To: design team
Subject: kick-off, driverless tow tractor

Our dealers' customers pull parts trains between stores and assembly lines. They want a tow tractor that runs its route alone, and that a person can also stand on and drive. We build specialist trucks and sell through dealers, whose fitters must be able to service it with ordinary tools. Plan for 250 a year.

**Work**
- Tow 5,000 kg at about 2 m/s on level concrete, and restart on a 3% ramp. Trailers roll at up to 2% of their weight.
- Cross door sills of 12 mm.
- Indoors, dry, 5 to 40 °C.
- A knock against a wall at 0.3 m/s with a full train must not bend the frame.

**Size**
- At most 2,000 mm long, 900 mm wide and 2,700 mm high.
- At most 1,200 kg with battery, for delivery tail lifts.
- Turning radius at most 1,750 mm.

**Driver**
- One standing person of up to 120 kg; step-in height at most 180 mm.
- A back support that adjusts by at least 150 mm.

**It must fit**
- The dealers' 24 V, 375 Ah lead-acid battery: 316 x 763 mm, 628 mm high, 295 kg. One person changes it from the left with a trolley. The truck may move only while the battery is secured, and the battery must stay put at 1 g.
- Trailer eyes of 30 to 35 mm bore at heights of 290, 345 and 400 mm.

**Finding its way safely**
- It navigates by landmarks seen above goods stacked to 2.1 m.
- It must stop for people on the floor ahead and for objects that overhang its path.
- EN ISO 3691-4 and EN 1175 apply.

**Cost**
- Works cost of EUR 25,000 with battery and sensors, and at most EUR 100,000 for tooling. Processes and suppliers are open.

## Design

**1. What the train asks for**

Trailers, truck and driver come to 5,000 + 1,090 + 120, or about 6,200 kg.
- Level: 2% of 60.8 kN is 1,216 N. Restart on 3%: 5% is 3,041 N.
- Wall: 6,200 kg at 0.3 m/s holds 279 J. Stopped in an assumed 10 mm, that is 28 kN.
- Battery at 1 g: 295 x 9.81 = 2,894 N.

**2. Drive in front, battery across, driver behind**

One steered drive wheel pulls in front and two fixed wheels carry the rear. Two driven rear wheels could also steer the truck, but they double motor, gearbox, brake and controller, which the cost aim rules out.

The battery lies across the truck. Lengthwise it would add 763 - 316 = 447 mm to a truck of 1,790 mm and break the 2,000 mm limit. Across, it also rolls straight out to the left.

**3. A drive wheel that carries its own motor**

A 24 V, 3 kW motor stands upright on the steering axis. Spur gears of 24:96 and bevel gears of 13:65 give 20:1.
- Rated: 12 N m x 20 x 0.96 = 230 N m, or 1,811 N at the 127 mm wheel.
- Peak: 510 N m, or 4,016 N.
- At 3,000 rpm the truck runs at 2.0 m/s, and 3 kW x 0.96 still leaves 1,440 N.
- The 32 N m brake holds 32 x 20 / 0.127 = 5,039 N; the 3% ramp needs 1,825 N.

The gears run in oil in a ductile-iron housing, and each of the gearbox's two shafts has two taper roller bearings set by shims.

**4. Steering through 180°**

The wheel stands centrally under its steering axis. At an assumed 6 kN, turning it on the spot takes about 0.7 x 6,000 x 0.102/√8 = 151 N m. The gearmotor gives 200 N m rated and 400 peak through 50:1 and 4:1. At peak its gearhead carries 100 of its 120 N m, and the pinion force of 3.0 kN stays under the 5 kN of its nose bearing. A spring-applied brake of 1.5 N m on the motor holds the wheel's angle if power fails: 1.5 x 50 x 4 = 300 N m, against 5,039 x 0.051 = 257 N m if the drive brake's whole force acts on one edge of the tyre.

A four-point slewing bearing hangs under a 20 mm S355 plate. This plate is bolted in, because welding would distort the bearing seat and the gear centres that are bored with it. Steering of ±90° turns the truck about the middle of its rear axle.

**5. Sprung castors beside the drive wheel**

Three wheels alone would let the front corners tip. Two castors 545 mm apart steady them, on springs so that they take little load off the drive wheel: 300 N each at rest, about 710 N when lifted 25 mm. That lift covers 10 mm of tyre wear and a 15 mm step.

**6. A frame of flat plate**

At 250 a year, laser-cut and welded S235 needs only jigs. Bulkheads of 10 mm close the battery bay. Two stringers lead a bumper blow to the front bulkhead, 14 kN each. The front skirt is curved both ways, so it is one iron casting, and its weight in front helps the drive wheel's grip.

**7. A battery that locks itself in**

Six acetal rollers carry the tray. A bar blocks the right side and two keepers hold the tray down. At the left a 20 mm pawl rides up the tray's rim and drops 18 mm into a notch. It works as a strut, so the battery's push holds it down. Sensors for pawl and tray must both be on before the truck moves.

**8. Low platform, tower and hitch**

The 8 mm floor stands on four rubber mounts over load cells, which detect the driver wherever he stands. Mat studs top out at 159 mm. The tower behind carries a seat on two rods with a lockable gas spring and 200 mm of travel.

Four jaws leave three 40 mm gaps at the trailers' heights. A 25 mm pin sees 4,000 N x 55/4 = 55 N m, or 36 MPa. It is captive, and a rope lifts it from the platform.

**9. Sensors on a gantry**

The lidar looks out at about 2.39 m. A central mast would be simpler, but the motor leads arch over the steering axis up to 917 mm, and power panel and battery fill the middle behind them. Two 10 mm posts therefore stand at the sides and carry a crossbox for computer and screen, with a stop button on each side. The bumper scanner watches the floor from about 185 mm. A second scanner under the crown looks forward and down at 45°.

**10. Power and cables**

Motor leads run from a cleat on the frame, in a free arch, down the steering axis to a cleat on the brake, so steering only twists them. The motor controllers share an aluminium heat sink on the front bulkhead. The handlebar steers electrically, with two channels per signal. Motors, bearings, bevel pair, sensors and controllers are bought.

**Making**
- Frame, tower, gantry: laser-cut, bent or rolled, welded, powder-coated. The axle seats are cut after welding.
- Hood, cowl, battery lid, console tub: vacuum-formed ABS with draft and rounded edges, on cheap one-sided tools.
- Handlebar shells and horn pod: injection-moulded; small tools.
- Side panels: drawn steel, pierced for vents.
- Skirt, gearbox and wheel centres: sand-cast, with stock on machined faces.
- Gears, shafts, pins: turned; gears hobbed. Spur pair and steering pinion are case-hardened.

**Assembly and service**
1. Weld and paint the chassis; bolt in the drive plate.
2. Fit skirt, bumper and power panel while the drive space is empty.
3. Build the drive unit on the bench, lower the chassis on to it, then fit the steering gearmotor.
4. Fit castors, rear wheels and rollers.
5. Add console, platform, hitch, tower and seat.
6. Hoist the wired gantry on to its rest pins and bolt it.
7. Roll in the battery; fit latch, plug and covers.

The lid lifts off magnets, the hood comes away after two screws, and a door in the tower opens to the junction box.

**Check against the brief**
- Tow 5,000 kg at 2 m/s on the level: met by calculation, 1,440 N against 1,216 N.
- Restart on 3%: the drive gives 4,016 N for 3,041 N. Grip is to be tested: a trailer pull at 400 mm takes about 0.8 kN off the drive wheel, which then needs a friction of nearly 0.6; if it slips, ballast must go over that wheel.
- Sills of 12 mm: to be tested with a full train, since the drive wheel needs grip on the sill's edge; castors take 15 mm, and the gearbox clears the floor by 30 mm, or 20 on a worn tyre.
- Heat, 5 to 40 °C: to be tested; a fan cools the drive space.
- Knock at 0.3 m/s: missed by estimate. A stringer alone reaches about 147 MPa, but the trailers also push 28 x 5,000/6,200 = 22.6 kN into the hitch, up to 400 mm above the floor. That bends the chassis behind the battery bay with about 22.6 x 0.345 = 7.8 kN m, or some 270 MPa at its section modulus of 29 cm³, above the 235 MPa yield of S235. Its beams must become deeper before a test.
- Length 1,790 of 2,000 mm, width 799 of 900 mm over screw heads, height 2,436 of 2,700 mm: met.
- Mass: 1,090 kg estimated; to be weighed.
- Turning radius 1,550 of 1,750 mm: met.
- Step-in 159 mm (at most 180) and seat travel 200 mm (at least 150): met.
- Driver of 120 kg: to be tested. Stepping on with one foot would stress a 5 mm floor to an estimated 216 MPa, close to the yield of S235, and its edge would use most of the 13 mm over the sill. At 8 mm the floor sees 216 x (5/8)² = 84 MPa and bends (5/8)³ = 0.24 times as far, for about 9 kg more.
- Battery: fit is met, as the tray's 316 x 628 mm passes a window of 324 x 692 mm on the left. A change by one person isn't shown: the force to roll 295 kg on plain rollers has to be measured. Each tray's rim needs a notch for the pawl. Question to the buyer: may the dealers' trays be notched? Interlock and holding at 1 g: to be tested.
- Trailer eyes: met, with a 25 mm pin for bores of 30 to 35 mm and gaps centred on 290, 345 and 400 mm.
- Service with ordinary tools: met, with gearboxes exchanged whole. Their bearings need a press and a setting gauge, so the works overhauls them; the spare ones have to be costed. The rear axles' heads take a 14 mm hexagon key, where a pair of holes would need a pin spanner.
- Landmarks above 2.1 m: met, except for a sector of about 28° to the rear, behind the lidar's bracket.
- People ahead: to be tested, once the bumper scanner's range is set from the full train's stopping distance.
- Overhanging objects: missed. The slanted plane meets the floor 1.6 m ahead, while a full train needs 2.4 m or more to stop (12,400 J against 4,016 N of drive and 1,216 N of rolling resistance), and objects above 1.6 m are first seen behind the bumper's nose, and those above 2.1 m not at all. A safety-rated 3D sensor must replace the second scanner and watch the truck's full width and height beyond its stopping distance; range, speed and price have to be worked out. Until then, trials need a lower speed and a route where nothing hangs below 2.44 m, since the plane meets objects just under 2.1 m only at the gantry itself.
- EN ISO 3691-4, EN 1175: to be tested. Without its brake, the steering would lose the wheel's angle if power failed before standstill.
- Cost: not costed. The single drive, plate frame and vacuum-formed covers serve it; the drawn side panels work against the tooling limit. Parts and tools have to be priced against EUR 25,000 and EUR 100,000; if the tools cost too much, folded panels must replace the drawn ones.

The chassis behind the battery bay is weak on bumps too: about 200 MPa is estimated there at 2 g. Its 55 mm beams must become deeper, and the fatigue of their welds be calculated, before release.

The model that follows still has the second scanner; I won't release it until the 3D sensor has taken its place.

design.py (build123d, millimetres) builds the pieces and their assembly, and ends with product, the parts list, where each made piece names the folder of its shop programs. Its other words: bodies: what moves as one, the first standing still; joins: how the copies of a body hold; joints: a tree, each at 0 in the pose drawn; stops: copies that meet at the end of a range; couples: gears, screws, belts and cables; followers: pushed along until they touch; rolls: how it runs on the floor; springs: their two ends; cables: drawn only; order: each copy with the way it comes from, and how far; show: about six seconds of the product at work; along: threaded on before the wire is fixed; seat: steadied by a rider; carries: the load of its use; yearly: how many are made in a year; spec: the ratings, loads, sizes and flows of such a product; drives: what moves each axis; tolerances: datums, sizes and fits that matter, by piece. Part 1 of 6:

FILE: design.py
"""Driverless stand-on tow tractor: 5 t towed, 24 V, one steered drive wheel, laser navigation on a gantry.

x runs to the rear and the left side faces -y. Plates and covers of the body take the vehicle's datum
as their origin; the gear housing takes the steering axis; round pieces stand on their own axis, z.
"""

import functools
import math

from build123d import *


X, Y, Z = Vector(1, 0, 0), Vector(0, 1, 0), Vector(0, 0, 1)
SIDES = (-1, 1)
PITCH = {3: 0.5, 4: 0.7, 5: 0.8, 6: 1.0, 8: 1.25, 10: 1.5, 12: 1.75, 16: 2.0, 20: 2.5}
CLEAR = {3: 3.4, 4: 4.5, 5: 5.5, 6: 6.6, 8: 9, 10: 11, 12: 13.5, 16: 17.5, 4.2: 4.5}

# ---- Main sizes
HALF = 395
CLEARANCE = 35
STEER_X = 10  # the gearbox swings more than 10 clear of the bulkhead
WHEELBASE = 1165
REAR_X = STEER_X + WHEELBASE
DRIVE_R, DRIVE_W = 127, 102
REAR_R, REAR_W, REAR_TRACK = 125, 80, 675
TREAD, GLUE_LINE = 20, 0.1
SHIM = 0.5  # behind each cup; sets preload and backlash, and is chosen with a setting gauge before the cup is pressed in
TIGHT, SNUG = 0.04, 0.02  # interference of the outer rings of taper roller and of ball bearings
SHEET_PLAY = 1  # what a powder-coated opening in sheet is wider than the piece that goes into it

# ---- Chassis. Outlines are lists of corners: (u, v) or (u, v, radius)
WALL_T, SIDE_T = 10, 8
INSIDE = HALF - SIDE_T
BAY_FRONT, BAY_REAR, BAY_TOP = 210, 538, 908
BAY_BACK = BAY_REAR + WALL_T
BULKHEAD_X = BAY_FRONT - WALL_T
BAY_FLOOR_Z, BAY_FLOOR_T = 66, 12
SEAM_X = 100
BAY_SIDE = [(SEAM_X, 62), (222, 62, 150), (330, CLEARANCE, 150), (548, CLEARANCE, 30), (563, 85, 30), (563, BAY_TOP), (SEAM_X, BAY_TOP)]
BAY_WINDOW = [(212, 178, 5), (536, 178, 5), (536, 870, 25), (212, 870, 25)]
JACK_HOLE, JACK_D = (298, 110), 42
RIM_T = 15
RIM_TOP = BAY_TOP + RIM_T
RIM = [(60, 260, 10), (104, 260, 8), (104, 390, 10), (560, 390, 30)]
RIM_OPENING = [(218, 330, 20), (530, 330, 20)]
LOOM_HOLE, LOOM_D, LOOM_X, NOSE_HOLE = (-235, 105), 36, 160, (-140, 110)
POWER_HOLE, POWER_D, LATCH_HOLE, LATCH_HOLE_D = (-200, 866), 50, (365, 885), 16
CHEEK_Y = 335
CHEEK = [(-65, 150, 10), (BULKHEAD_X, 150), (BULKHEAD_X, 772), (-65, 772, 10)]
FAN_AT, FAN_D, FAN_HOLES = (10, 505), 76, 71.5
PLATE_Z, PLATE_T, PLATE_HALF, PLATE_GAP = 393, 20, 318, 3
PLATE_TOP = PLATE_Z + PLATE_T
DRIVE_PLATE = [(-150, 215, 30), (CHEEK[0][0], PLATE_HALF, 10), (BULKHEAD_X - PLATE_GAP, PLATE_HALF, 10)]
FRAME_T, FRAME_W, FRAME_BOLTS = 15, 55, ((-44, 300), (-10, 300), (150, 300), (175, 140))  # the ledge that the drive plate is bolted to
PLATE_BORE, PLATE_RECESS, KEY_HOLE_D = 220, 3, 16
PLATE_WAY, PLATE_WAY_D = (120, 230), 40
NOSE_X = -172
FRONT_PLATE = [(262, 45, 10), (262, 135, 10), (302, 170, 10), (302, 212, 10)]
NOSE_WINDOW = (-70, 70, 62, 180, 12)  # the hub of the gear cover swings into it at full lock
SHELF_Z, SHELF_T = 188, 12
CASTOR_SHELF = [(NOSE_X + WALL_T, 195), (BULKHEAD_X, 195), (BULKHEAD_X, CHEEK_Y), (-65, CHEEK_Y), (NOSE_X + WALL_T, 262)]
STRINGER_Y = 200
STRINGER = [(NOSE_X + WALL_T, 50), (-70, 50, 30), (-10, 125, 30), (BULKHEAD_X, 125), (BULKHEAD_X, SHELF_Z), (NOSE_X + WALL_T, SHELF_Z)]
BASE_Z, BASE_T = 45, 15
BASE_TOP = BASE_Z + BASE_T
BEAM_Y = 284
TAIL_X, TAIL_T = 1290, 20
BASE_ARM = [(BAY_REAR, BEAM_Y, 20), (420, INSIDE - 20, 10), (420, INSIDE), (BAY_BACK, INSIDE)]  # runs forward under the bulkhead and is welded along the bay side
BASE_PLATE = [*BASE_ARM, (BAY_BACK + 30, 385), (1018, 385, 5), (1018, BEAM_Y + WALL_T, 5), (TAIL_X + TAIL_T, BEAM_Y + WALL_T)]
GUARD_TOP = 277
GUARD = [(1025, CLEARANCE, 8), (1335, CLEARANCE, 35), (1335, GUARD_TOP, 50), (1082, GUARD_TOP, 30), (1025, 190, 30)]
GUARD_HOLE, GUARD_HOLE_D = (1099, 125), 32
GUARD_FIX_XS, GUARD_FIX_Z, GUARD_FIX_D = (1042, 1080), 55, 8
FENDER = [(1333, 170), (1333, GUARD_TOP, 50), (1084, GUARD_TOP, 30), (1027, 190, 30), (1027, 135)]
FENDER_T = 6
BEAM = [(BAY_BACK, BASE_TOP), (1333, BASE_TOP, 10), (1333, GUARD_TOP, 50), (1084, GUARD_TOP, 30), (1027, 190, 30), (1027, 115, 10), (BAY_BACK, 115)]
TAIL_PLATE = [(BEAM_Y, BASE_TOP), (BEAM_Y, 240, 10), (200, 275, 20), (200, 450, 20)]
BEARER_XS, BEARER_W, BEARER_T, BEARER_TOP = (730, 970), 60, 12, 100

# ---- Hood, cowl, side panels and skirt
HOOD_R, HOOD_X, HOOD_Z = 2270, -204, 400  # the front is an arc, foremost at this x and height
HOOD_WALL, COWL_WALL, LID_WALL, TUB_WALL, BIN_WALL = 4.0, 4.2, 3.4, 3.2, 2.0
HOOD_PLAN = [(0, 272, 12), (7, 282, 12), (42, 337, 50), (204, 346)]
HOOD_BOTTOM, HOOD_SEAM, HOOD_TOP, HOOD_BACK, TONGUE = 253, 778, 818, -75, 264
HOOD_HEEL = [(262, 249), (316, 267, 20), (334, 287, 12), (420, 287), (420, 200), (262, 200)]
CREASE_Y, CREASE_Z, CREASE_H, CREASE_R, CREASE_SWEEP = 235, 760, 2.5, 14, 1800  # two beads that fade downward
COWL_GAP, LID_GAP, CONSOLE_GAP = 35, 30, 87  # room under these covers
MAGNET_D, MAGNET_H, STRIKER_T, LID_POST, HOOD_POST = 20, 6, 3.9, 20, 40  # magnetic catches of lid and hood
COWL_TOP, COWL_BACK, COWL_EDGE = RIM_TOP + COWL_GAP + COWL_WALL, 98, 36
COWL_LEAN = 10
COWL_HALF = (344, 334)
COWL_NOTCH = (64, 311, 930)  # front, inner side and floor of the ways for the gantry looms
TRAY_Z, TRAY_BACK, TRAY_HALF, TRAY_DRAFT = 852, -35, 225, 8
POD_UP, POD_FLOOR, POD_WALL = 67, 24, 3
HUMP_R, HUMP_LONG, HUMP_TAPER, HUMP_EDGE = 70, 100, 8, 10  # the cowl swells behind the pod
POD_FACE = [(58, 0), (57, 46, 4), (48.5, 46, 3.5), (42, POD_FLOOR, 4), (11.15, POD_FLOOR)]
FIX_Z, FIX_Y = 798, 200
RAIL_T, RAIL_H = 8, 40
PANEL_T, PANEL_EDGE, PANEL_RIM = 2, 34, 347
PANEL = [(-128, -60), (170, -60), (170, 936), (-42, 936, 40), (-128, 650, 1300)]
PANEL_TRIM = [(-92, CLEARANCE), (5, CLEARANCE, 20), (35, 60, 20), (95, 60, 5), (95, 960), (-150, 960), (-150, 289), (-92, 289, 8)]
VENT_W, VENT_PITCH, VENT_BACK, VENT_SLOPE = 9, 19, 53, 7
UPPER_VENTS, UPPER_VENT_Z = (73, 72, 71, 69, 66, 62, 57, 51, 43, 35), 670
LOWER_VENTS, LOWER_VENT_Z = (95, 95, 95, 95), 284
PANEL_FIX_X, PANEL_FIX_ZS = 46, (196, 880)
TOE_XS, TOE_Z, TOE_T = (-78, 2), 52, 6
SKIRT_WALL, SKIRT_BACK = 10, -94
SKIRT_ROWS = [(20, -176, 378), (110, -213, 393), (200, -226, 395), (300, -226, 395)]  # height, front, half width
SKIRT_SIDE = [(-260, 15), (0, 15), (0, 296), (-128, 282, 30), (-206, 250, 20), (-260, 182)]
SKIRT_GATE = (277, 161)
LID = [(106, 378, 25), (554, 378, 45)]
LID_TOP, LID_EDGE = RIM_TOP + LID_GAP + LID_WALL, 16
LID_DISH = [(160, 270, 40), (440, 270, 40)]
LID_NOTCHES = [[(x0, RIM_TOP), (x0 + rise, RIM_TOP + rise, 8), (x1 - rise, RIM_TOP + rise, 8), (x1, RIM_TOP)] for x0, x1, rise in ((290, 410, 19), (470, 522, 8))]
LID_TUBE, LID_TUBE_WALL, LID_TUBE_XS, LID_TUBE_PITCH, DISH_DEEP = 20, 2, (190, 544), 140, 8

# ---- Bumper
BUMPER_R, BUMPER_X, BUMPER_TOP, BUMPER_T, BUMPER_END = 280, -375, 158, 6, 273
SCANNER_X, SCANNER_Z, SCANNER_H, SCANNER_DEEP, SCANNER_WIDE = -300, 60, 152, 106, 102
SCANNER_FIX, SCANNER_GUARD_T, SCANNER_WINDOW = (18, 72), 5, (-60, 60, 62, 141, 10)

# ---- Drive unit
SPUR_M, PINION_TEETH, WHEEL_TEETH, SPUR_Z = 1.5, 24, 96, 276
LAY_Y = SPUR_M * (PINION_TEETH + WHEEL_TEETH) / 2
SPUR_BACKLASH, RING_BACKLASH = 0.1, 0.2
BEVEL_M, BEVEL_TEETH, CROWN_TEETH, BEVEL_W = 2.5, 13, 65, 24
RING_M, RING_TEETH, STEER_TEETH, SENSOR_TEETH, RING_W = 3, 96, 24, 20, 25
STEER_GAP, STEER_ANGLE, GEARHEAD_NOSE = RING_M * (RING_TEETH + STEER_TEETH) / 2, 247.5, 60
SENSOR_GAP, SENSOR_ANGLE, SENSOR_PILOT = RING_M * (RING_TEETH + SENSOR_TEETH) / 2, 292.5, 40
DRUM_R, DRUM_Y, COVER_Y, REGISTER_R, HUB_Y = 97, 57, 130, 84, 3
CASE_Z, CASE_TOP, CASE_FLOOR, GEAR_LID_T = 258, 308, 11, 25
CASE = [(-62, 45, 42), (40, 97, 60), (140, 97, 40), (176, 38, 60)]  # (y, x)
CASE_ROOM = [(-42, 30, 30), (52, 78, 70), (125, 78, 70), (168, 32, 70)]
THROAT = [(200, 58, 124, 52), (234, 58, 127, 76), (CASE_Z + 6, 58, 165, 94)]  # flares from the drum into the case's walls: height, from y, to y, half width
THROAT_ROOM = [(241, 69, 112, 45), (CASE_Z + CASE_FLOOR + 1, 70, 148, 70)]
OIL_WAY_X, OIL_WAY_D, OIL_WAY_DEEP, LEVEL_Z, LEVEL_FACE, LEVEL_SPOT, BREATHER_Y, SEAL_Y = 37, 12, 55, 287, -61, 22, 160, 10
GEAR_LID = [(-105, 105, 104), (140, 105, 40), (176, 38, 60)]
CAST_DRAFT, CAST_STOCK = 1.5, 2.5
LOWER_SEAT_Z = 219
RING_Z = CASE_TOP + GEAR_LID_T
SLEW_BORE, SLEW_D, SLEW_H, SLEW_INNER_PCD, SLEW_OUTER_PCD = 160, 295, 35, 184, 270
SLEW_TOP = PLATE_Z + PLATE_RECESS
SLEW_Z = SLEW_TOP - SLEW_H
MOTOR_FLANGE, MOTOR_R, MOTOR_TOP, NOSE_D = 12, 83, 650, 70
BRAKE_H, ENCODER_H = 50, 34
ENCODER_TOP = MOTOR_TOP + BRAKE_H + ENCODER_H
CLEAT_Z, CHEEK_CLEAT_Z, CLEAT_HALF, CLEAT_H, CLEAT_LONG, BRACKET_T, LEAD_ARCH_R = 803, 672, 38, 44, 24, 5, 90
LEAD_OUT = 32  # from the cleat's foot to its row of motor leads
LEADS = [(-16, LEAD_OUT, 11), (0, LEAD_OUT, 11), (16, LEAD_OUT, 11), (8, 19, 5), (-8, 19, 5)]  # across, out, diameter: three phases, brake and encoder
WHEEL_PCD, WHEEL_BOLTS = 78, 5
# Half sections of turned pieces: (radius, z)
# Abutments at the small end of each taper roller bearing, which leave its cage room: the largest on the shaft, and the bore of the shim behind the cup
ABUTMENTS = {"Wheel": (46, 60), "Cover": (41, 55), "Lower": (30, 41), "Upper": (25, 36)}
SEAL_LAND, CAGE_OUT = 48, 1.5
WHEEL_SHAFT = [(0, -24), (24, -24), (24.97, -23), (24.97, -13), (51.5, -13), (52, -12.5), (52, -0.5), (51.5, 0), (SEAL_LAND / 2, 0), (SEAL_LAND / 2, 10.3),
               (ABUTMENTS["Wheel"][0] / 2, 12), (ABUTMENTS["Wheel"][0] / 2, 16),
               (20.005, 16), (20.005, 35), (19.98, 36), (19.98, 124.5), (19, 125.5), (17.505, 125.5), (17.505, 142.5), (16.5, 143.5), (0, 143.5)]
WHEEL_CENTRE = [(25.5, -26), (52, -26), (54, -24), (93, -24, 4), (95, -51), (106, -51), (107, -50), (107, 50), (106, 51), (97, 51), (93, -14, 4), (55, -14), (54, -13), (26, -13),
                (25, -14), (25, -25.5)]
GEAR_COVER = [(31.7, 122), (83, 122), (83.95, 123.5), (83.95, COVER_Y), (96.5, COVER_Y), (97, 130.5), (97, 139), (96, 140), (43, 140), (39, 144), (39, 167), (37, 169), (0, 169),
              (0, 163), (25, 163, 3), (25.4, 150), (ABUTMENTS["Cover"][1] / 2, 150), (ABUTMENTS["Cover"][1] / 2, 144 + SHIM), (31 - TIGHT / 2, 144 + SHIM), (31 - TIGHT / 2, 122.7)]
COVER_GROOVE = (81.95, 124.6, 128)
SPUR_WHEEL = [(13.2, 0), (73, 0), (73.5, 0.5), (73.5, 21.5), (73, 22), (22, 22), (20, 24), (20, 31), (14, 31), (14, 31.7), (12.8, 31.7), (12.5, 31.4), (12.5, 0.7)]
MOTOR_PINION = [(8.5, 0), (19, 0), (19.5, 0.5), (19.5, 23.5), (19, 24), (8.5, 24), (8, 23.5), (8, 0.5)]
RING_GEAR = [(75, 0), (146, 0), (147, 1), (147, 24), (146, 25), (110, 25), (110, 28), (79.97, 28), (79.97, 30.4), (79.4, 31), (75, 31), (74, 30), (74, 1)]
STEER_PINION = [(13, 0), (38, 0), (39, 1), (39, 26), (38, 27), (13, 27), (12.5, 26.5), (12.5, 0.5)]

# ---- Rear wheels and castors
REAR_CENTRE = [(22, -40), (104, -40), (105, -39), (105, 39), (104, 40), (27, 40), (26 - SNUG / 2, 39), (26 - SNUG / 2, -35), (22, -35)]
REAR_RECESS = [(42, 41), (46, 8, 8), (89, 8, 8), (93, 41)]
CLIP_GROOVE = (27.5, 34, 36.15)
AXLE = [(0, -84), (8.8, -84), (10, -82.8), (10, -52.5), (12, -52.5), (12.49, -52), (12.49, 49.5), (17.4, 49.5), (17.98, 50.1), (17.98, 59), (17.4, 59.5), (0, 59.5)]
AXLE_RELIEF, AXLE_SEATS = (17.6, -56.5, -52.5), (25, 36)  # the seats in beam and wheel guard
CASTOR_X, CASTOR_TRACK, CASTOR_R, CASTOR_W, TRAIL = 60, 545, 50, 40, 30
FORK_TOP, FORK_FOOT, FORK_T, FORK_IN, FORK_BEND, FORK_XS = 116, 32, 6, 28, 15, (-22, 48)
CASTOR_DROP, CASTOR_LIFT = 10, 25  # the lift covers 10 of tyre wear and a step of 15
GUIDE_FOOT, GUIDE_TOP, SPRING_Z, THRUST_Z, THRUST_H, SPIGOT_D = 146, 330, 190, 274, 11, 30
# Bore, outside, from, to. On a step of 15 the two bushes bear 2.9 times the wheel's load, so the stem slides at any friction under 0.34
WIPER, LOWER_BUSH, UPPER_BUSH = (45, 52, GUIDE_FOOT, 150), (45, 50, 150, 180), (25, 28, 304, 329)
JOURNALS = LOWER_BUSH[0] / 2 - 0.025, UPPER_BUSH[0] / 2 - 0.02
STEM = [(0, FORK_TOP - FORK_T), (SPIGOT_D / 2 - 0.6, FORK_TOP - FORK_T), (SPIGOT_D / 2 - 0.1, FORK_TOP - FORK_T + 0.5), (SPIGOT_D / 2 - 0.1, FORK_TOP), (22, FORK_TOP),
        (JOURNALS[0], FORK_TOP + 0.5), (JOURNALS[0], SPRING_Z - 2), (21.5, SPRING_Z), (16.2, SPRING_Z), (15, SPRING_Z + 3), (15, THRUST_Z - CASTOR_LIFT),
        (JOURNALS[1], THRUST_Z - CASTOR_LIFT), (JOURNALS[1], GUIDE_TOP + CASTOR_DROP - 3), (11.5, GUIDE_TOP + CASTOR_DROP), (0, GUIDE_TOP + CASTOR_DROP)]
GUIDE = [(13.25, THRUST_Z + THRUST_H), (21 - SNUG / 2, THRUST_Z + THRUST_H), (21 - SNUG / 2, THRUST_Z + 5), (23.5, THRUST_Z + 1), (23.5, LOWER_BUSH[3]),
         (LOWER_BUSH[1] / 2, LOWER_BUSH[3]), (LOWER_BUSH[1] / 2, LOWER_BUSH[2] + 1), (LOWER_BUSH[1] / 2 + 0.4, WIPER[3]), (WIPER[1] / 2, WIPER[3]), (WIPER[1] / 2, GUIDE_FOOT + 0.7),
         (WIPER[1] / 2 + 0.4, GUIDE_FOOT), (31, GUIDE_FOOT), (32, GUIDE_FOOT + 1), (32, 170), (35, 173), (49.5, 173), (50, 173.5), (50, SHELF_Z), (29.9, SHELF_Z),
         (29.9, THRUST_Z + 12), (22, THRUST_Z + 30), (22, GUIDE_TOP - 1), (21, GUIDE_TOP), (UPPER_BUSH[1] / 2 + 0.5, GUIDE_TOP), (UPPER_BUSH[1] / 2, UPPER_BUSH[3]),
         (UPPER_BUSH[1] / 2, UPPER_BUSH[2]), (13.25, UPPER_BUSH[2])]
GUIDE_PCD, GUIDE_SEAT = 80, 60.2
# 300 N as drawn, 130 N dropped and 710 N lifted, which leaves the drive wheel its grip
CASTOR_SPRING = dict(wire=5, outer=43, active_coils=7, free_length=102, fitted_length=THRUST_Z - SPRING_Z)

# ---- Battery
ROLLER_Z, ROLLER_R, ROLLER_YS = 155, 25, (-280, 0, 280)
ROLLER = [(10.6, 0.5), (24, 0.5), (25, 1.5), (25, 29.5), (24, 30.5), (10.6, 30.5), (10.1, 30), (10.1, 1)]
ROLLER_PIN = [(5.5, 0), (9.5, 0), (10, 0.5), (10, 31), (14, 31), (14, 34.5), (13.5, 35), (5.5, 35)]
BATTERY_XS, BATTERY_YS, BATTERY_TOP = (216, 532), (-386, INSIDE - WALL_T), 808
TRAY_WALL, CELL_TOP, END_STOP_ZS = 4, BATTERY_TOP - 25, (170, 230)
KEEPER_Y, KEEPER_Z, KEEPER_T, KEEPER_OUT, TRAY_EYE = 365, BATTERY_TOP + 4, 10, 60, (-40, 7)
# The latch is a pawl beside the open window, in (y, z) from its pivot. It rides on the tray's rim and drops into its notch
LATCH_AT, LATCH_T, LATCH_FLOAT, LATCH_LIFT = (-350, 834), 20, 0.5, 9
LATCH_TIP, LATCH_DROP, LATCH_LEAN, LATCH_PLAY, NOTCH_W = 146, 18, 10, 4, 42
LATCH_PIN_D, LATCH_STOP, LATCH_BACK, LATCH_KNOB, LATCH_EYE = 20, 44, 54, (72, 13), (92, 4)
TIP_V, TIP_LEAN = BATTERY_TOP - LATCH_DROP - LATCH_AT[1], math.tan(math.radians(LATCH_LEAN))
PAWL = [(-20, -20, 19), (70, -20, 6), (78, -2, 6), (106, -2, 6), (110, -22, 6), (LATCH_TIP - 5, TIP_V, 3), (LATCH_TIP, TIP_V, 1), (LATCH_TIP + 24 * TIP_LEAN, TIP_V + 24, 3),
        (112, 24, 15), (LATCH_BACK, 34, 2), (LATCH_BACK, 62, 6), (-20, 62, 19)]
PIN_R, PIN_NECK = LATCH_PIN_D / 2 - 0.05, LATCH_T + 2 * LATCH_FLOAT
LATCH_PIN = [(5.5, 0), (PIN_R - 0.5, 0), (PIN_R, 0.5), (PIN_R, PIN_NECK), (14, PIN_NECK), (14, PIN_NECK + 3.5), (13.5, PIN_NECK + 4), (5.5, PIN_NECK + 4)]
LATCH_PLUG = 16
# 25 N with the pawl down, 42 N with it lifted
LATCH_SPRING = dict(wire=1, outer=8, active_coils=12, free_length=38, fitted_length=LATCH_BACK - LATCH_PLUG - PIN_R)

# ---- Platform
KNEE_X, KNEE_HALF, KNEE_TOP, KNEE_T = 652, 385, 886, 4
KNEE_SIDE = [(590, 62), (700, 62), (700, KNEE_TOP), (570, KNEE_TOP), (570, 640, 200), (590, 540, 200)]
FLOOR_TOP, FLOOR_T, FLOOR_HALF, FLOOR_EDGE = 153, 8, 390, 75
FLOOR = [(660, 400), (1020, 400), (1020, 278, 6), (1092, 278, 6)]
MAT, MAT_T, STUD_PITCH, STUD = [(664, 372, 10), (1016, 372, 10), (1016, 274, 6), (1088, 274, 10)], 4, 32, 11
MOUNT_Y, CELL_H = 230, 15
SILL_XS, SILL_T = (672, 1016), 4

# ---- Tower, seat, hitch and pole
TOWER_T, TOWER_X, TOWER_HALF, TOWER_CORNER, TOWER_BACK, TOWER_BACK_HALF = 5, 1115, 350, 1270, 1395, 150
TOWER_RETURN, LINER_T = 288, 2
TOWER_WALL_T = 8  # the whole tower is bolted to the tail plate by this wall
TOWER_TOPS, TOWER_EAVE = (858, 965, 1050), 822
TOWER_SHELF_ZS, TOWER_SHELF_T = (686, 835), 5
FACE_X, FACE_T, FACE_HALF, FACE_BOTTOM = 1098, 4, 282, 163
UPPER_POCKET, LOWER_POCKET, DOOR = (205, 694, 790), (152, 503, 582), (210, 205, 640)  # half width, bottom, top
BIN, BIN_DEEP = [(170, 380, 28), (170, LOWER_POCKET[2] + 10, 28)], 48
LOCK_Z, SHELF_WAY, WALL_WAY_Z = 614, (1245, -220), 780
HINGE_HALF, HINGE_DROP, LEAF_H, FACE_FIX_Y, FACE_FIX_Z = 150, 4, 28, 232, 180
PANEL_RAIL, PANEL_RAIL_T = [(BEAM_Y, 125), (BEAM_Y, 157), (260, 157, 2), (260, 200, 6), (160, 200, 6), (160, 171, 4)], 8
ROPE_HOLE = 10
INCH_X, INCH_Z = 1182, 721
SEAT_Z, SEAT_T, SEAT_ROD_X, SEAT_ROD_Y, SEAT_DOWN, SEAT_UP = 905, 5, 1180, 70, 45, 155
SEAT_HEEL, SEAT_LEAN = 1210, 7
GUSSET_T, GUSSET_TOE, GUSSET_KNEE, GUSSET_TOP, GUSSET_ROOM = 6, 1150, (1176, 965), 1130, 3  # ribs over the rods, inside the cushion
SEAT_ROWS = [(0, 1050, 1172, 0), (90, 1056, 1172, 4), (150, 1072, 1168, 10), (176, 1092, 1162, 4), (185, 1112, 1152, -12)]  # y, front, top, bolster
LOOP_FOOT, LOOP_TOP, LOOP_T, LOOP_EDGE = 266, 356, 46, 8
LOOP = [(182, LOOP_FOOT), (168, LOOP_FOOT + 52, 45), (45, LOOP_TOP, 120)]
LOOP_EYE = [(42, LOOP_FOOT - 5, 3), (42, LOOP_FOOT + 60, 12), (140, LOOP_FOOT + 30, 22), (150, LOOP_FOOT - 5, 3)]
SEAT_ROD = [(0, -400), (8.9, -400), (9.85, -399.05), (9.85, 0), (7.9, 0), (7.9, 4), (7.4, 4.5), (0, 4.5)]
HITCH_X, HITCH_T, HITCH_LEVELS, HITCH_STEP, HITCH_PIN_D = REAR_X + 195, 15, (290, 345, 400), 55, 25
JAW_ZS = [HITCH_LEVELS[0] - 35 + k * HITCH_STEP for k in range(4)]
# The pin is captive: its cross pin lies on the top jaw, and meets the guide when the top gap is clear. Its z = 0 is the top jaw's face
PIN_Z, HITCH_LIFT, HITCH_PLAY, HANDLE_D, HANDLE_LONG = JAW_ZS[-1] + HITCH_T, 180, 0.6, 10, 60
HITCH_GUIDE_Z, HITCH_GUIDE_HALF, ROPE_EYE, ROPE_EYE_D = PIN_Z + HANDLE_D + HITCH_LIFT, 36, 223, 6.5
HITCH_PIN = [(0, -195), (9, -195), (HITCH_PIN_D / 2, -187), (HITCH_PIN_D / 2, 234), (HITCH_PIN_D / 2 - 1, 235), (0, 235)]
# A ball presses the pin, which weighs 16 N, on to either stop with 26 N, and lets go at about 60 N
DETENT_BALL, DETENT_DEEP, DETENT_RAMP, DETENT_SET, DETENT_Z = 6, 1.8, 30, 0.6, HITCH_GUIDE_Z + HITCH_T / 2 - PIN_Z
DETENT_HALF = DETENT_DEEP / math.tan(math.radians(DETENT_RAMP))
DETENT_GROOVES = [[(HITCH_PIN_D / 2, z - DETENT_HALF), (HITCH_PIN_D / 2 - DETENT_DEEP, z), (HITCH_PIN_D / 2, z + DETENT_HALF)]
                  for z in (DETENT_Z + DETENT_SET, DETENT_Z - HITCH_LIFT - DETENT_SET)]
POLE_X, POLE_Y, POLE_D, POLE_ZS, POLE_CLAMP_ZS = 1364, -103, 38, (835, 1745), (865, 1005)
TOWER_LAMP_TOP = 2005

# ---- Console and handlebar
CONSOLE_AT, CONSOLE_TILT, CONSOLE_T = (520, 0, 1144), 18.5, 5
CONSOLE_DEEP = CONSOLE_T + CONSOLE_GAP + TUB_WALL
CONSOLE_TOP = [(-268, 150, 30), (124, 150, 30)]
CONSOLE_FLOOR = [(-222, 138, 26), (108, 138, 26)]
HOLDER_X, HOLDER_T, HOLDER = -273, 6, [(70, -105, 30), (122, -70, 25), (114, 5, 30), (130, 78, 5), (108, 78, 5), (84, 24, 18)]
DISPLAY_X, DISPLAY_BODY = -150, (70, 80)
TUB_WAY, TUB_WAY_D, TUB_HOLE = Pos(78, 95), 22, 15
POST_END = CONSOLE_GAP + TUB_WALL
CONSOLE_POST = [(0, -4), (5.45, -4), (5.95, -3.5), (5.95, 0), (10.5, 0), (11, 0.5), (11, CONSOLE_GAP - 0.5), (10.5, CONSOLE_GAP), (7, CONSOLE_GAP), (7, POST_END - 0.5),
                (6.5, POST_END), (0, POST_END)]
STALK_X, STALK_T, STALK_HALF = 615, 10, 72
BAR_X, BAR_Z, NECK_TOP, BOSS_Z, LEVER_Z = 585, 1298, 1225, 1178, 1139
BAR_SWING, LEVER_R, LEVER_T, STOP_Y, NECK_RIB = 60, 34, 10, 32, 10
ANCHOR_R, ANCHOR_Z, ANCHOR_DEEP, CENTRING_PIN = 26, 1180, 15, 6
ANCHOR_LONG, LEVER_PIN_LONG = 45, 35  # each pin reaches 5 past the far leg of the spring
SPOT_D, SPOT_DEEP = 34, 1.5  # both ends of the boss are faced for the bushes
BOSS_TOP = NECK_TOP - SPOT_DEEP
NECK_ROWS = [(1090, 450, 634, 84), (1160, 458, 632, 76), (NECK_TOP, 470, 630, 70)]  # height, front, rear, half width
HEAD_TILT, HEAD_WALL, HEAD_FLOOR = 13, 3, NECK_TOP + 3
HEAD_RIM = (0, -188, 60, 96)  # height over the seam, front, rear, half width
HEAD_TOP_ROWS = [HEAD_RIM, (22, -174, 53, 91), (44, -140, 36, 76), (58, -104, 9, 52), (64, -70, -22, 22)]
HEAD_FOOT_ROWS = [HEAD_RIM, (-32, -172, 52, 87), (-88, -118, 24, 62)]
HEAD_POSTS = [(-148, 0, 18), (-92, -34, 35), (-92, 34, 35)]  # where the shells meet round each screw
GRIP_ROOT, GRIP_END, GRIP_BORE, GRIP_DEEP = 100, 215, 16.1, 101
GRIP_ROWS = [(0, 46, 32), (38, 36, 28), (76, 29, 26), (115, 24, 23)]  # along, half length, half height
BAR_SHAFT = [(0, LEVER_Z + 0.3), (9.4, LEVER_Z + 0.3), (9.98, LEVER_Z + 0.9), (9.98, BOSS_TOP + 2), (16, BOSS_TOP + 2), (16, 1317), (15, 1318), (0, 1318)]
FLATS = 14
CROSS_BAR = [(0, -200), (7.2, -200), (8, -199), (8, 199), (7.2, 200), (0, 200)]
# A torsion spring whose legs close on both pins: 0.66 N m at the centre, 2.7 N m at full lock
CENTRING_WIRE, CENTRING_R, CENTRING_TURNS, CENTRING_PITCH, CENTRING_LEG, CENTRING_PRELOAD = 3, 17, 4, 3.3, 42, 20
CENTRING_BEND = (CENTRING_PIN + CENTRING_WIRE) / 2
# Two flanged sleeves, face to face, are a spool that holds the coil at its height; they leave the handlebar 0.3 of end float
SPOOL_FOOT = LEVER_Z - 0.2 + LEVER_T
SPOOL_HALF = (BOSS_Z - 2 - 0.3 - SPOOL_FOOT) / 2
SPRING_SLEEVE = [(10.5, 0), (14, 0), (14, 2), (19.6, 2), (20, 2.4), (20, 4.6), (19.6, 5), (14, 5), (14, SPOOL_HALF - 0.4), (13.6, SPOOL_HALF), (10.5, SPOOL_HALF),
                 (10.1, SPOOL_HALF - 0.4), (10.1, 0.4)]
CENTRING_Z = SPOOL_FOOT + SPOOL_HALF - CENTRING_TURNS * CENTRING_PITCH / 2

# ---- Gantry
POST_Y, POST_T, POST_XS, POST_FOOT = 356, 10, (146, 246), 600
ARCH_Z, ARCH_R, ARCH_LEAN, CROWN_R, CROWN_Z = 1755, 900, 21, 165, 2225
POST = [(-55, POST_FOOT, 10), (92, POST_FOOT, 10), (92, 1030, 260), (246, 1225, 260), (246, 2300), (146, 2300), (146, 1724, 25), (80, 1698, 10),
        (80, 1467, 10), (146, 1440, 25), (146, 1245, 200), (-55, 1060, 260)]
POST_EYE = [(-4, 980, 10), (50, 980, 10), (58, 1055, 150), (136, 1170, 7), (112, 1178, 14), (6, 1070, 150)]
POST_SLOT_X, POST_SLOT_W, POST_SLOT_ANGLES = 196, 22, (1.5, 19.5)
STOP_AT, LAMP_AT, PANEL_HOLE = (150, 1517), (156, 1637), 22.3
DEVICE_ROOM, DEVICE_WALL = 52, 4  # the posts are counterbored, since these devices clamp 6 at most
POST_BOLT_XS, POST_BOLT_ZS, REST_XS, REST_D, POST_SHIM = (-25, 62), (622, 722), (-35, 72), 12, POST_Y - POST_T - CHEEK_Y - WALL_T
BOX_XS, BOX_ZS, BOX_T = (82, 245), (1470, 1695), 3
BACK_ZS = (BOX_ZS[0] + BOX_T, BOX_ZS[1] - BOX_T - SHEET_PLAY)  # over the flanges of the back cover
SCREEN_AT, SCREEN_BODY = (183, 1578), (152, 112)
DUCT_D, DUCT_WALL, DUCT_R = 25, 1.5, 200
DUCT = [(78, 975), (78, 1036, DUCT_R / 2), (231, 1230, DUCT_R), (231, BOX_ZS[0] - 2)]
CURTAIN_AT, CURTAIN_TILT, CURTAIN_HALF, HEAD_T = (195, 0, 2030), -45, 58, 3
VISOR_W, CURTAIN_WEB_X, CURTAIN_FIX_X = 183, -62, 25
LIDAR_X, LIDAR_T, LIDAR_TOP, JACK_LONG = 193, 4, 2436, 8
AERIAL_AT = (112, -295)
CLIP_X, CLIP_ANGLES = 229, (2, 11, 20)  # cable clips on the inner faces of the arch

# ---- Power panel
SINK_T, SINK_HALF, SINK_ZS, UNIT_FOOT = 8, 320, (440, 825), 9
SINK_X = BULKHEAD_X - SINK_T
# name: (y, z of the middle; width, height, depth; screw)
UNITS = {"Traction controller": (210, 585, 190, 250, 72, 6), "Steering controller": (-235, 530, 130, 150, 52, 5), "Contactor": (-260, 680, 80, 90, 70, 5),
         "Fuse holder": (-248, 780, 140, 44, 38, 5), "Converter": (215, 770, 160, 80, 45, 5)}
BOARD_AT, BOARD_SIZE, BOARD_LIFT = (-70, 766), (210, 110), 10
BOARD_HOLES = [(u, s * v) for u, v in ((-100, 50), (0, 28), (100, 50)) for s in SIDES]
PLUG_ROWS = {-43: {"left gantry": -68, "horn": -34, "battery latch": -14, "right gantry": 16, "traction": 48, "supply": 78},
             -14: {"handlebar": -2},
             43: {"contactor": -84, "steering": -62, "fan": -42, "bumper": -18, "rear": 14, "console": 40, "console stop": 60, "encoder": 82}}
BOARD_PLUGS = {name: (u, v) for v, row in PLUG_ROWS.items() for name, u in row.items()}


# ======================================================================== Sketches and features

def corners(points, inset=0.0, closed=True):
    """Each corner as one point, or as the three points of its arc; inset moves the line to its left."""
    spots, out = [Vector(p[0], p[1]) for p in points], []
    for k, p in enumerate(spots):
        a = (p - spots[k - 1]).normalized() if closed or k else (spots[1] - p).normalized()
        b = (spots[(k + 1) % len(spots)] - p).normalized() if closed or k < len(spots) - 1 else a
        turn = math.atan2(a.cross(b).Z, a.dot(b))
        left = (Vector(-a.Y, a.X) + Vector(-b.Y, b.X)).normalized()
        p = p + left * inset / math.cos(turn / 2)
        r = points[k][2] - math.copysign(1, turn) * inset if len(points[k]) > 2 else 0
        run = r * math.tan(abs(turn) / 2)
        out.append([p - a * run, p + left * math.copysign(r / math.cos(turn / 2) - r, turn), p + b * run] if r > 0 else [p])
    return out


def line_of(stops, closed=True):
    edges = []
    for k, here in enumerate(stops):
        there = stops[(k + 1) % len(stops)]
        if len(here) == 3:
            edges.append(Edge.make_three_point_arc(*here))
        if (there[0] - here[-1]).length > 1e-6 and (closed or k < len(stops) - 1):
            edges.append(Edge.make_line(here[-1], there[0]))
    return Wire(edges)


def outline(points, inset=0.0):
    """A face from its corners, with their radii."""
    area = sum(a[0] * b[1] - b[0] * a[1] for a, b in zip(points, [*points[1:], points[0]]))
    return Face(line_of(corners(points if area > 0 else points[::-1], inset)))


def strip(points, thick):
    """The section of a bent sheet: the line is one face, and the metal lies to its left."""
    return Face(line_of(corners(points, 0, False) + [c[::-1] for c in corners(points, thick, False)[::-1]]))


def both(half):
    """A half outline and its mirror image about the first axis."""
    return [*half, *((p[0], -p[1], *p[2:]) for p in half[::-1])]


def paired(half):
    """A half outline and its mirror image about the second axis."""
    return [*half, *((-p[0], *p[1:]) for p in half[::-1])]


def swapped(points):
    return [(p[1], p[0], *p[2:]) for p in points]


def oblong(u0, u1, v0, v1, r=0):
    return outline([(u, v, r) if r else (u, v) for u, v in ((u0, v0), (u1, v0), (u1, v1), (u0, v1))])


def cut_out(wide, high, r):
    """The opening in a panel for a body of this size."""
    u, v = (wide + SHEET_PLAY) / 2, (high + SHEET_PLAY) / 2
    return oblong(-u, u, -v, v, r)


def disc(u, v, d):
    return Pos(u, v) * Face(Wire.make_circle(d / 2))


def oval(u0, u1, half):
    a = (u1 - u0) / 2
    return Pos((u0 + u1) / 2, 0) * Face(Wire.make_ellipse(a, half))


def level(z):
    return Plane.XY.offset(z)


def side(y):
    return Plane((0, y, 0), X, -Y)


def front(x):
    return Plane.YZ.offset(x)


def at(point, way=Z):
    """A place whose z points the given way."""
    way = Vector(way)
    return Location(Plane(point, x_dir=Y if abs(way.X) > 0.99 else (X - way * way.X).normalized(), z_dir=way))


def polar(radius, angle):
    return radius * math.cos(math.radians(angle)), radius * math.sin(math.radians(angle))


def circle_of(count, pcd, z, way=Z, start=0.0):
    return [at((*polar(pcd / 2, start + 360 * k / count), z), way) for k in range(count)]


def block(x0, x1, y0, y1, z0, z1, mode=Mode.ADD):
    with Locations(((x0 + x1) / 2, (y0 + y1) / 2, (z0 + z1) / 2)):
        Box(abs(x1 - x0), abs(y1 - y0), abs(z1 - z0), mode=mode)


def rod(d, z0, z1, places=(Location(),), mode=Mode.ADD):
    """A cylinder along the z of each place."""
    with Locations(*[p * Pos(0, 0, (z0 + z1) / 2) for p in places]):
        Cylinder(d / 2, abs(z1 - z0), mode=mode)


def bore(d, z0, z1, places=(Location(),)):
    rod(d, z0, z1, places, Mode.SUBTRACT)


def tapped(d, z, depth, places=(Location(),)):
    """A blind thread down from z, with its core hole three pitches deeper."""
    bore(d, z, z - depth, places)
    bore(d - PITCH[d], z, z - depth - 3 * PITCH[d], places)


def drilled(d, depth, places):
    """A blind hole that ends in the drill's point."""
    for p in places:
        revolve(p * Plane.XZ.location * outline([(0, 0), (d / 2, 0), (d / 2, -depth), (0, -depth - 0.3 * d)]), Axis(p.position, p.z_axis.direction), mode=Mode.SUBTRACT)


def lead_in(d, long, place):
    """A cone of 30 degrees in the mouth of a bore."""
    cone = outline([(0, 0), (d / 2 + long * math.tan(math.radians(30)), 0), (d / 2, -long), (0, -long)])
    revolve(place * Plane.XZ.location * cone, Axis(place.position, place.z_axis.direction), mode=Mode.SUBTRACT)


def turned(section, mode=Mode.ADD):
    revolve(Plane.XZ * outline(section), Axis.Z, mode=mode)


def ring(inner, outer, z0, z1, mode=Mode.ADD):
    turned([(inner / 2, z0), (outer / 2, z0), (outer / 2, z1), (inner / 2, z1)], mode)


def hexagon(across):
    return outline([polar(across / math.sqrt(3), 60 * k) for k in range(6)])


def flank_angle(module, teeth, radius, shift, backlash):
    """Half the angle that an involute tooth of 20 degrees takes up at this radius."""
    pitch, press = module * teeth / 2, math.radians(20)
    here = math.acos(min(1, pitch * math.cos(press) / radius))
    thick = module * (math.pi / 2 + 2 * shift * math.tan(press)) - backlash
    return thick / 2 / pitch + math.tan(press) - press - math.tan(here) + here


def gear(module, teeth, backlash):
    pitch = module * teeth / 2
    root, tip = pitch - 1.25 * module, pitch + module
    foot = max(root, pitch * math.cos(math.radians(20)))
    stops = []
    for k in range(teeth):
        for way in (-1, 1):
            spot = lambda r: Vector(*polar(r, 360 * k / teeth + way * math.degrees(flank_angle(module, teeth, r, 0, backlash))))
            flank = [[spot(root)]] * (foot > root) + [[spot(foot), spot((foot + tip) / 2 - 0.15 * module), spot(tip)]]
            stops += flank if way < 0 else [s[::-1] for s in flank[::-1]]
    return Face(line_of(stops))


def bevel_teeth(teeth, mate, shift, first):
    """Straight bevel teeth whose apex is the origin, and the outer and inner end of their root cone."""
    cone, radius = math.atan2(teeth, mate), BEVEL_M * teeth / 2
    height, virtual = BEVEL_M * mate / 2, radius / math.cos(cone)
    small = 1 - BEVEL_W / math.hypot(radius, height)
    back = lambda h, t=0: Vector(radius + h * math.cos(cone), t, height - h * math.sin(cone))
    flank = []
    for step in (-1.6, -0.8, -0.4, 0, 0.35, 0.7, 1):
        r = virtual + (step + shift) * BEVEL_M
        angle = flank_angle(BEVEL_M, 2 * virtual / BEVEL_M, r, shift, 0.15)
        flank.append((r * math.cos(angle) - virtual, r * math.sin(angle)))
    section = [back(h, t) for h, t in flank] + [back(h, -t) for h, t in flank[::-1]]
    tooth = Solid.make_loft([Wire.make_polygon([p * f for p in section]) for f in (0.995, small * 1.005)], ruled=True)
    root = back((shift - 1.25) * BEVEL_M)
    return [tooth.rotate(Axis.Z, first + 360 * k / teeth) for k in range(teeth)], (root.X, root.Z), (root.X * small, root.Z * small)


def key_outline(width, z0, z1):
    return oblong(-width / 2, width / 2, z0, z1, width / 2)


# Parallel keys to DIN 6885 A: shaft diameter, width, height, depth in the shaft, from, to
WHEEL_KEY, LAY_KEY, MOTOR_KEY, STEER_KEY = (40, 12, 8, 5, 67, 123), (25, 8, 7, 4, 278, 306), (16, 5, 5, 3, 277, 297), (25, 8, 7, 4, 335, 357)
BRAKE_KEY = (25, 8, 7, 4, MOTOR_TOP + 2, MOTOR_TOP + 24)


def key_seat(key, lift=0):
    d, width, _, depth, z0, z1 = key
    extrude(front(d / 2 - depth) * key_outline(width, z0 + lift, z1 + lift), depth + 1, dir=X, mode=Mode.SUBTRACT)


def keyway_top(key):
    return key[0] / 2 - key[3] + key[2] + 0.3


def keyway(key, z0, z1):
    block(0, keyway_top(key), -key[1] / 2, key[1] / 2, z0, z1, Mode.SUBTRACT)


# ======================================================================== Places and fixings

UNIT = Pos(STEER_X, 0, 0)
HUB = at((0, 0, DRIVE_R), Y)
WHEEL = UNIT * HUB
LAY = Pos(STEER_X, LAY_Y, 0)
ROTOR = UNIT * Rot(0, 0, 180 / PINION_TEETH)
STEER_XY = Vector(STEER_X, 0) + Vector(*polar(STEER_GAP, STEER_ANGLE))
STEERING = Pos(STEER_XY)
STEER_OUT = STEERING * Rot(0, 0, STEER_ANGLE - 180 + 180 / STEER_TEETH)
ANGLE_SENSOR = UNIT * Rot(0, 0, SENSOR_ANGLE) * Pos(SENSOR_GAP, 0)
ANGLE_PINION = ANGLE_SENSOR * Rot(0, 0, 180 + 180 / SENSOR_TEETH)
LEVEL_PLUG = at((0, LEVEL_FACE, LEVEL_Z), -Y)
CLEATS = [UNIT * at((0, -LEAD_OUT, CLEAT_Z), Y), at((STEER_X, CHEEK_Y, CHEEK_CLEAT_Z), -Y)]
REARS = [at((REAR_X, s * REAR_TRACK / 2, REAR_R), Y * s) for s in SIDES]
CASTORS = [Pos(CASTOR_X, s * CASTOR_TRACK / 2, 0) for s in SIDES]
CASTOR_HUBS = [c * at((TRAIL, 0, CASTOR_R), Y) for c in CASTORS]
ROLLERS = [at((x, y, ROLLER_Z), way) for x, way in ((BAY_FRONT, X), (BAY_REAR, -X)) for y in ROLLER_YS]
CONSOLE = Location(CONSOLE_AT, (0, CONSOLE_TILT, 0))
BAR = Pos(BAR_X, 0, 0)
ANCHOR = at((BAR_X - ANCHOR_R, 0, ANCHOR_Z), -Z)
HEAD = Location((BAR_X, 0, BAR_Z), (0, -HEAD_TILT, 0))
GRIPS = [HEAD * at((0, s * GRIP_ROOT, 0), Y * s) for s in SIDES]
ROCKERS = [HEAD * at((-22, s * 57, 47), Vector(0.16, s * 0.52, 0.84).normalized()) for s in SIDES]
CURTAIN = Location(CURTAIN_AT, (0, CURTAIN_TILT, 0))
BUMPER_SCANNER = Pos(SCANNER_X, 0, SCANNER_Z)
SEAT_BACK = Location((SEAT_HEEL, 0, SEAT_Z), (0, SEAT_LEAN, 0))
SEAT_RODS = [Pos(SEAT_ROD_X, s * SEAT_ROD_Y, SEAT_Z) for s in SIDES]
TOWER_SHELVES = [Pos(0, 0, z) for z in TOWER_SHELF_ZS]
SEAT_BUSHES = [at((SEAT_ROD_X, s * SEAT_ROD_Y, z), way) for z, way in ((TOWER_SHELF_ZS[0] - TOWER_SHELF_T, -Z), (TOWER_SHELF_ZS[1], Z)) for s in SIDES]
BAR_BUSHES = [at((BAR_X, 0, BOSS_TOP)), at((BAR_X, 0, BOSS_Z), -Z)]
MOUNTS = [Pos(x, s * MOUNT_Y, BEARER_TOP) for x in BEARER_XS for s in SIDES]
STOPS = [at((STOP_AT[0], s * POST_Y, STOP_AT[1]), Y * s) for s in SIDES]
LAMPS = [at((LAMP_AT[0], s * POST_Y, LAMP_AT[1]), Y * s) for s in SIDES]
INCHING = [at((INCH_X, s * TOWER_HALF, INCH_Z), Y * s) for s in SIDES]
CONSOLE_STOP, KEY_SWITCH = (CONSOLE * Pos(85, s * 112, 0) for s in SIDES)
DOOR_HINGE = Pos(FACE_X - FACE_T, 0, DOOR[1] - HINGE_DROP)
DOOR_LOCK = at((FACE_X - FACE_T, 0, LOCK_Z), -X)
REST_PINS = [at((x, s * CHEEK_Y, POST_FOOT - REST_D / 2), Y * s) for s in SIDES for x in REST_XS]
FAN = at((FAN_AT[0], -CHEEK_Y, FAN_AT[1]), Y)
BOARD = at((SINK_X - BOARD_LIFT, *BOARD_AT), -X)
UNIT_PLACES = {name: at((SINK_X, y, z), -X) for name, (y, z, *_) in UNITS.items()}
SLOPE = math.asin((FIX_Z - HOOD_Z) / HOOD_R)
FIX = Location((HOOD_X + HOOD_R * (1 - math.cos(SLOPE)), 0, FIX_Z), (0, COWL_LEAN, 0))  # on the hood's face; x points inward
COWL_SET = HOOD_WALL + 0.15
HEADS = {"ISO4762": {3: (5.5, 3, 2.5), 4: (7, 4, 3), 5: (8.5, 5, 4), 6: (10, 6, 5), 8: (13, 8, 6), 10: (16, 10, 8), 12: (18, 12, 10), 16: (24, 16, 14)},
         "ISO7380": {4: (7.6, 2.2, 2.5), 5: (9.5, 2.75, 3), 6: (10.5, 3.3, 4), 8: (14, 4.4, 5), 10: (17.5, 5.5, 6)}, "TAPPING": {4.2: (8, 3.5, 2.5)}}
WASHERS = {5: (5.3, 15, 1.2), 8: (8.4, 24, 2), 16: (17, 30, 3), 20: (21, 37, 3)}

# thread, across flats, height, height of the nylon insert
NUTS = {"ISO7040 M8": (8, 13, 6.8, 2.4), "ISO7040 M12": (12, 18, 10.8, 3.6), "ISO4032 M12": (12, 18, 10.8, 0), "ISO4035 M12x1": (12, 18, 6, 0), "M18x1": (18, 24, 4, 0),
        "ISO10511 M20x1.5": (20, 30, 18, 6)}


@functools.cache
def make_screw(kind, d, length):
    across, high, key = HEADS[kind][d]
    crown = [(across / 2, 0.9 * high), (across / 2 - 0.1 * high, high)] if kind == "ISO4762" else [(across / 2, 0.15 * high), (0.36 * across, 0.7 * high), (0.22 * across + 0.4, high)]
    with BuildPart() as part:
        turned([(0, -length), (0.4 * d, -length), (d / 2, -length + 0.1 * d), (d / 2, 0), (across / 2, 0), *crown, (0, high)])
        extrude(level(high) * hexagon(key), 0.55 * high, dir=-Z, mode=Mode.SUBTRACT)
    return part.part


class Fixing:
    """A set of like screws: each place is under a head, with z pointing out of the work."""

    every = []

    def __init__(self, name, kind, d, length, places):
        self.name, self.kind, self.d, self.length, self.places = name, kind, d, length, places
        self.bought = f"{kind} {'' if kind == 'TAPPING' else 'M'}{d}x{length}"
        Fixing.every.append(self)

    def copies(self):
        return [p * make_screw(self.kind, self.d, self.length) for p in self.places]

    def seen(self, frame):
        return [frame.inverse() * p for p in self.places]

    def clear(self, frame=Location()):
        bore(CLEAR[self.d], 0.5, -self.length - 1, self.seen(frame))

    def thread(self, frame=Location()):
        bore(self.d, 0.5, -self.length - 8, self.seen(frame))

    def blind(self, grip, frame=Location()):
        tapped(self.d, -grip, self.length - grip + 2 * PITCH[self.d], self.seen(frame))


def unit_screws(name):
    _, _, wide, high, _, _ = UNITS[name]
    return [UNIT_PLACES[name] * Pos(s * (wide / 2 - 8), s * (high / 2 - 8), UNIT_FOOT) for s in SIDES]


def washered(d, places):
    """The places of screw heads that sit on a washer."""
    return [p * Pos(0, 0, WASHERS[d][2]) for p in places]


CAP, BUTTON, TAPPING = "ISO4762", "ISO7380", "TAPPING"
COVER_SCREWS = Fixing("Gear cover screw", CAP, 6, 20, [WHEEL * p for p in circle_of(8, 181, COVER_Y + 10, start=22.5)])
CASE_SCREWS = Fixing("Gear lid screw", CAP, 8, 30, [UNIT * Pos(s * x, y, RING_Z - 9) for s in SIDES for x, y in ((87, 72), (70, 143), (52, -22))])
CASE_DOWELS = [UNIT * Pos(s * 87, 105, CASE_TOP - 10) for s in SIDES]
RING_SCREWS = Fixing("Ring gear screw", CAP, 8, 70, [UNIT * p for p in circle_of(8, SLEW_INNER_PCD, SLEW_TOP - 9, start=22.5)])
RING_DOWELS = [UNIT * p for p in circle_of(2, SLEW_INNER_PCD, RING_Z - 10)]
MOTOR_SCREWS = Fixing("Motor screw", CAP, 8, 25, [UNIT * p for p in circle_of(4, SLEW_INNER_PCD, SLEW_TOP + MOTOR_FLANGE, start=45)])
SLEW_SCREWS = Fixing("Slewing screw", CAP, 10, 45, [UNIT * p for p in circle_of(8, SLEW_OUTER_PCD, PLATE_TOP)])
PLATE_SCREWS = Fixing("Drive plate bolt", CAP, 12, 35, [Pos(x, s * y, PLATE_TOP) for s in SIDES for x, y in FRAME_BOLTS])
BRAKE_SCREWS = Fixing("Brake screw", CAP, 6, 60, [UNIT * p for p in circle_of(3, 112, MOTOR_TOP + BRAKE_H, start=90)])
ENCODER_SCREWS = Fixing("Encoder screw", CAP, 4, 12, [UNIT * p for p in circle_of(2, 72, MOTOR_TOP + BRAKE_H + 4)])
WHEEL_SCREWS = Fixing("Wheel bolt", CAP, 12, 25, [WHEEL * p for p in circle_of(WHEEL_BOLTS, WHEEL_PCD, -26, -Z)])
SHAFT_SCREW = Fixing("Wheel shaft screw", CAP, 12, 30, [WHEEL * Pos(0, 0, 149)])
PINION_SCREW = Fixing("Motor pinion screw", CAP, 6, 16, [ROTOR * at((0, 0, SPUR_Z - 3), -Z)])
STEER_SCREW = Fixing("Steering pinion screw", CAP, 10, 25, [STEER_OUT * at((0, 0, RING_Z - 4), -Z)])
GEARMOTOR_SCREWS = Fixing("Gearmotor screw", CAP, 8, 30, [STEERING * Pos(*polar(44, STEER_ANGLE + s * a), PLATE_TOP + 12) for s in SIDES for a in (55, 125)])
GUIDE_SCREWS = Fixing("Castor screw", CAP, 8, 25, [c * p for c in CASTORS for p in circle_of(4, GUIDE_PCD, SHELF_Z + SHELF_T, start=45)])
KEY_HOLES = [Pos(p.position.X, p.position.Y) for p in GUIDE_SCREWS.places]
STEM_SCREWS = Fixing("Stem screw", CAP, 12, 25, [c * Pos(0, 0, STEM[-1][1] + 5) for c in CASTORS])
CASTOR_AXLES = Fixing("Castor axle", CAP, 12, 80, [c * Pos(0, 0, FORK_IN + FORK_T) for c in CASTOR_HUBS])
CASTOR_NUTS = [c * at((0, 0, -FORK_IN - FORK_T), -Z) for c in CASTOR_HUBS]
ROLLER_SCREWS = Fixing("Roller screw", CAP, 10, 45, [p * Pos(0, 0, 35) for p in ROLLERS])
KEEPERS = [Pos(BAY_REAR, s * KEEPER_Y, KEEPER_Z) for s in SIDES]
TRAY_SENSOR = KEEPERS[1] * Pos(*TRAY_EYE)
LATCH = at((BAY_FRONT + LATCH_FLOAT, *LATCH_AT), X)
LATCH_PINS = [LATCH * Pos(0, v, -LATCH_FLOAT) for v in (0, LATCH_STOP)]
LATCH_SCREWS = Fixing("Latch screw", CAP, 10, 35, [p * Pos(0, 0, LATCH_PIN[-1][1]) for p in LATCH_PINS])
LATCH_POCKET = at((LATCH_BACK, LATCH_STOP, LATCH_T / 2), X)
LATCH_SPRING_SCREW = Fixing("Latch spring screw", CAP, 10, LATCH_PLUG, [LATCH * LATCH_POCKET])
LATCH_SPRING_FOOT = LATCH * LATCH_POCKET * Pos(0, 0, PIN_R - LATCH_BACK)
LATCH_SENSOR = LATCH * at((*LATCH_EYE, -2 * LATCH_FLOAT), -Z)
PLUG, PLUG_HALF, PLUG_T = at((BAY_FRONT, -100, POWER_HOLE[1]), X), 38, 50
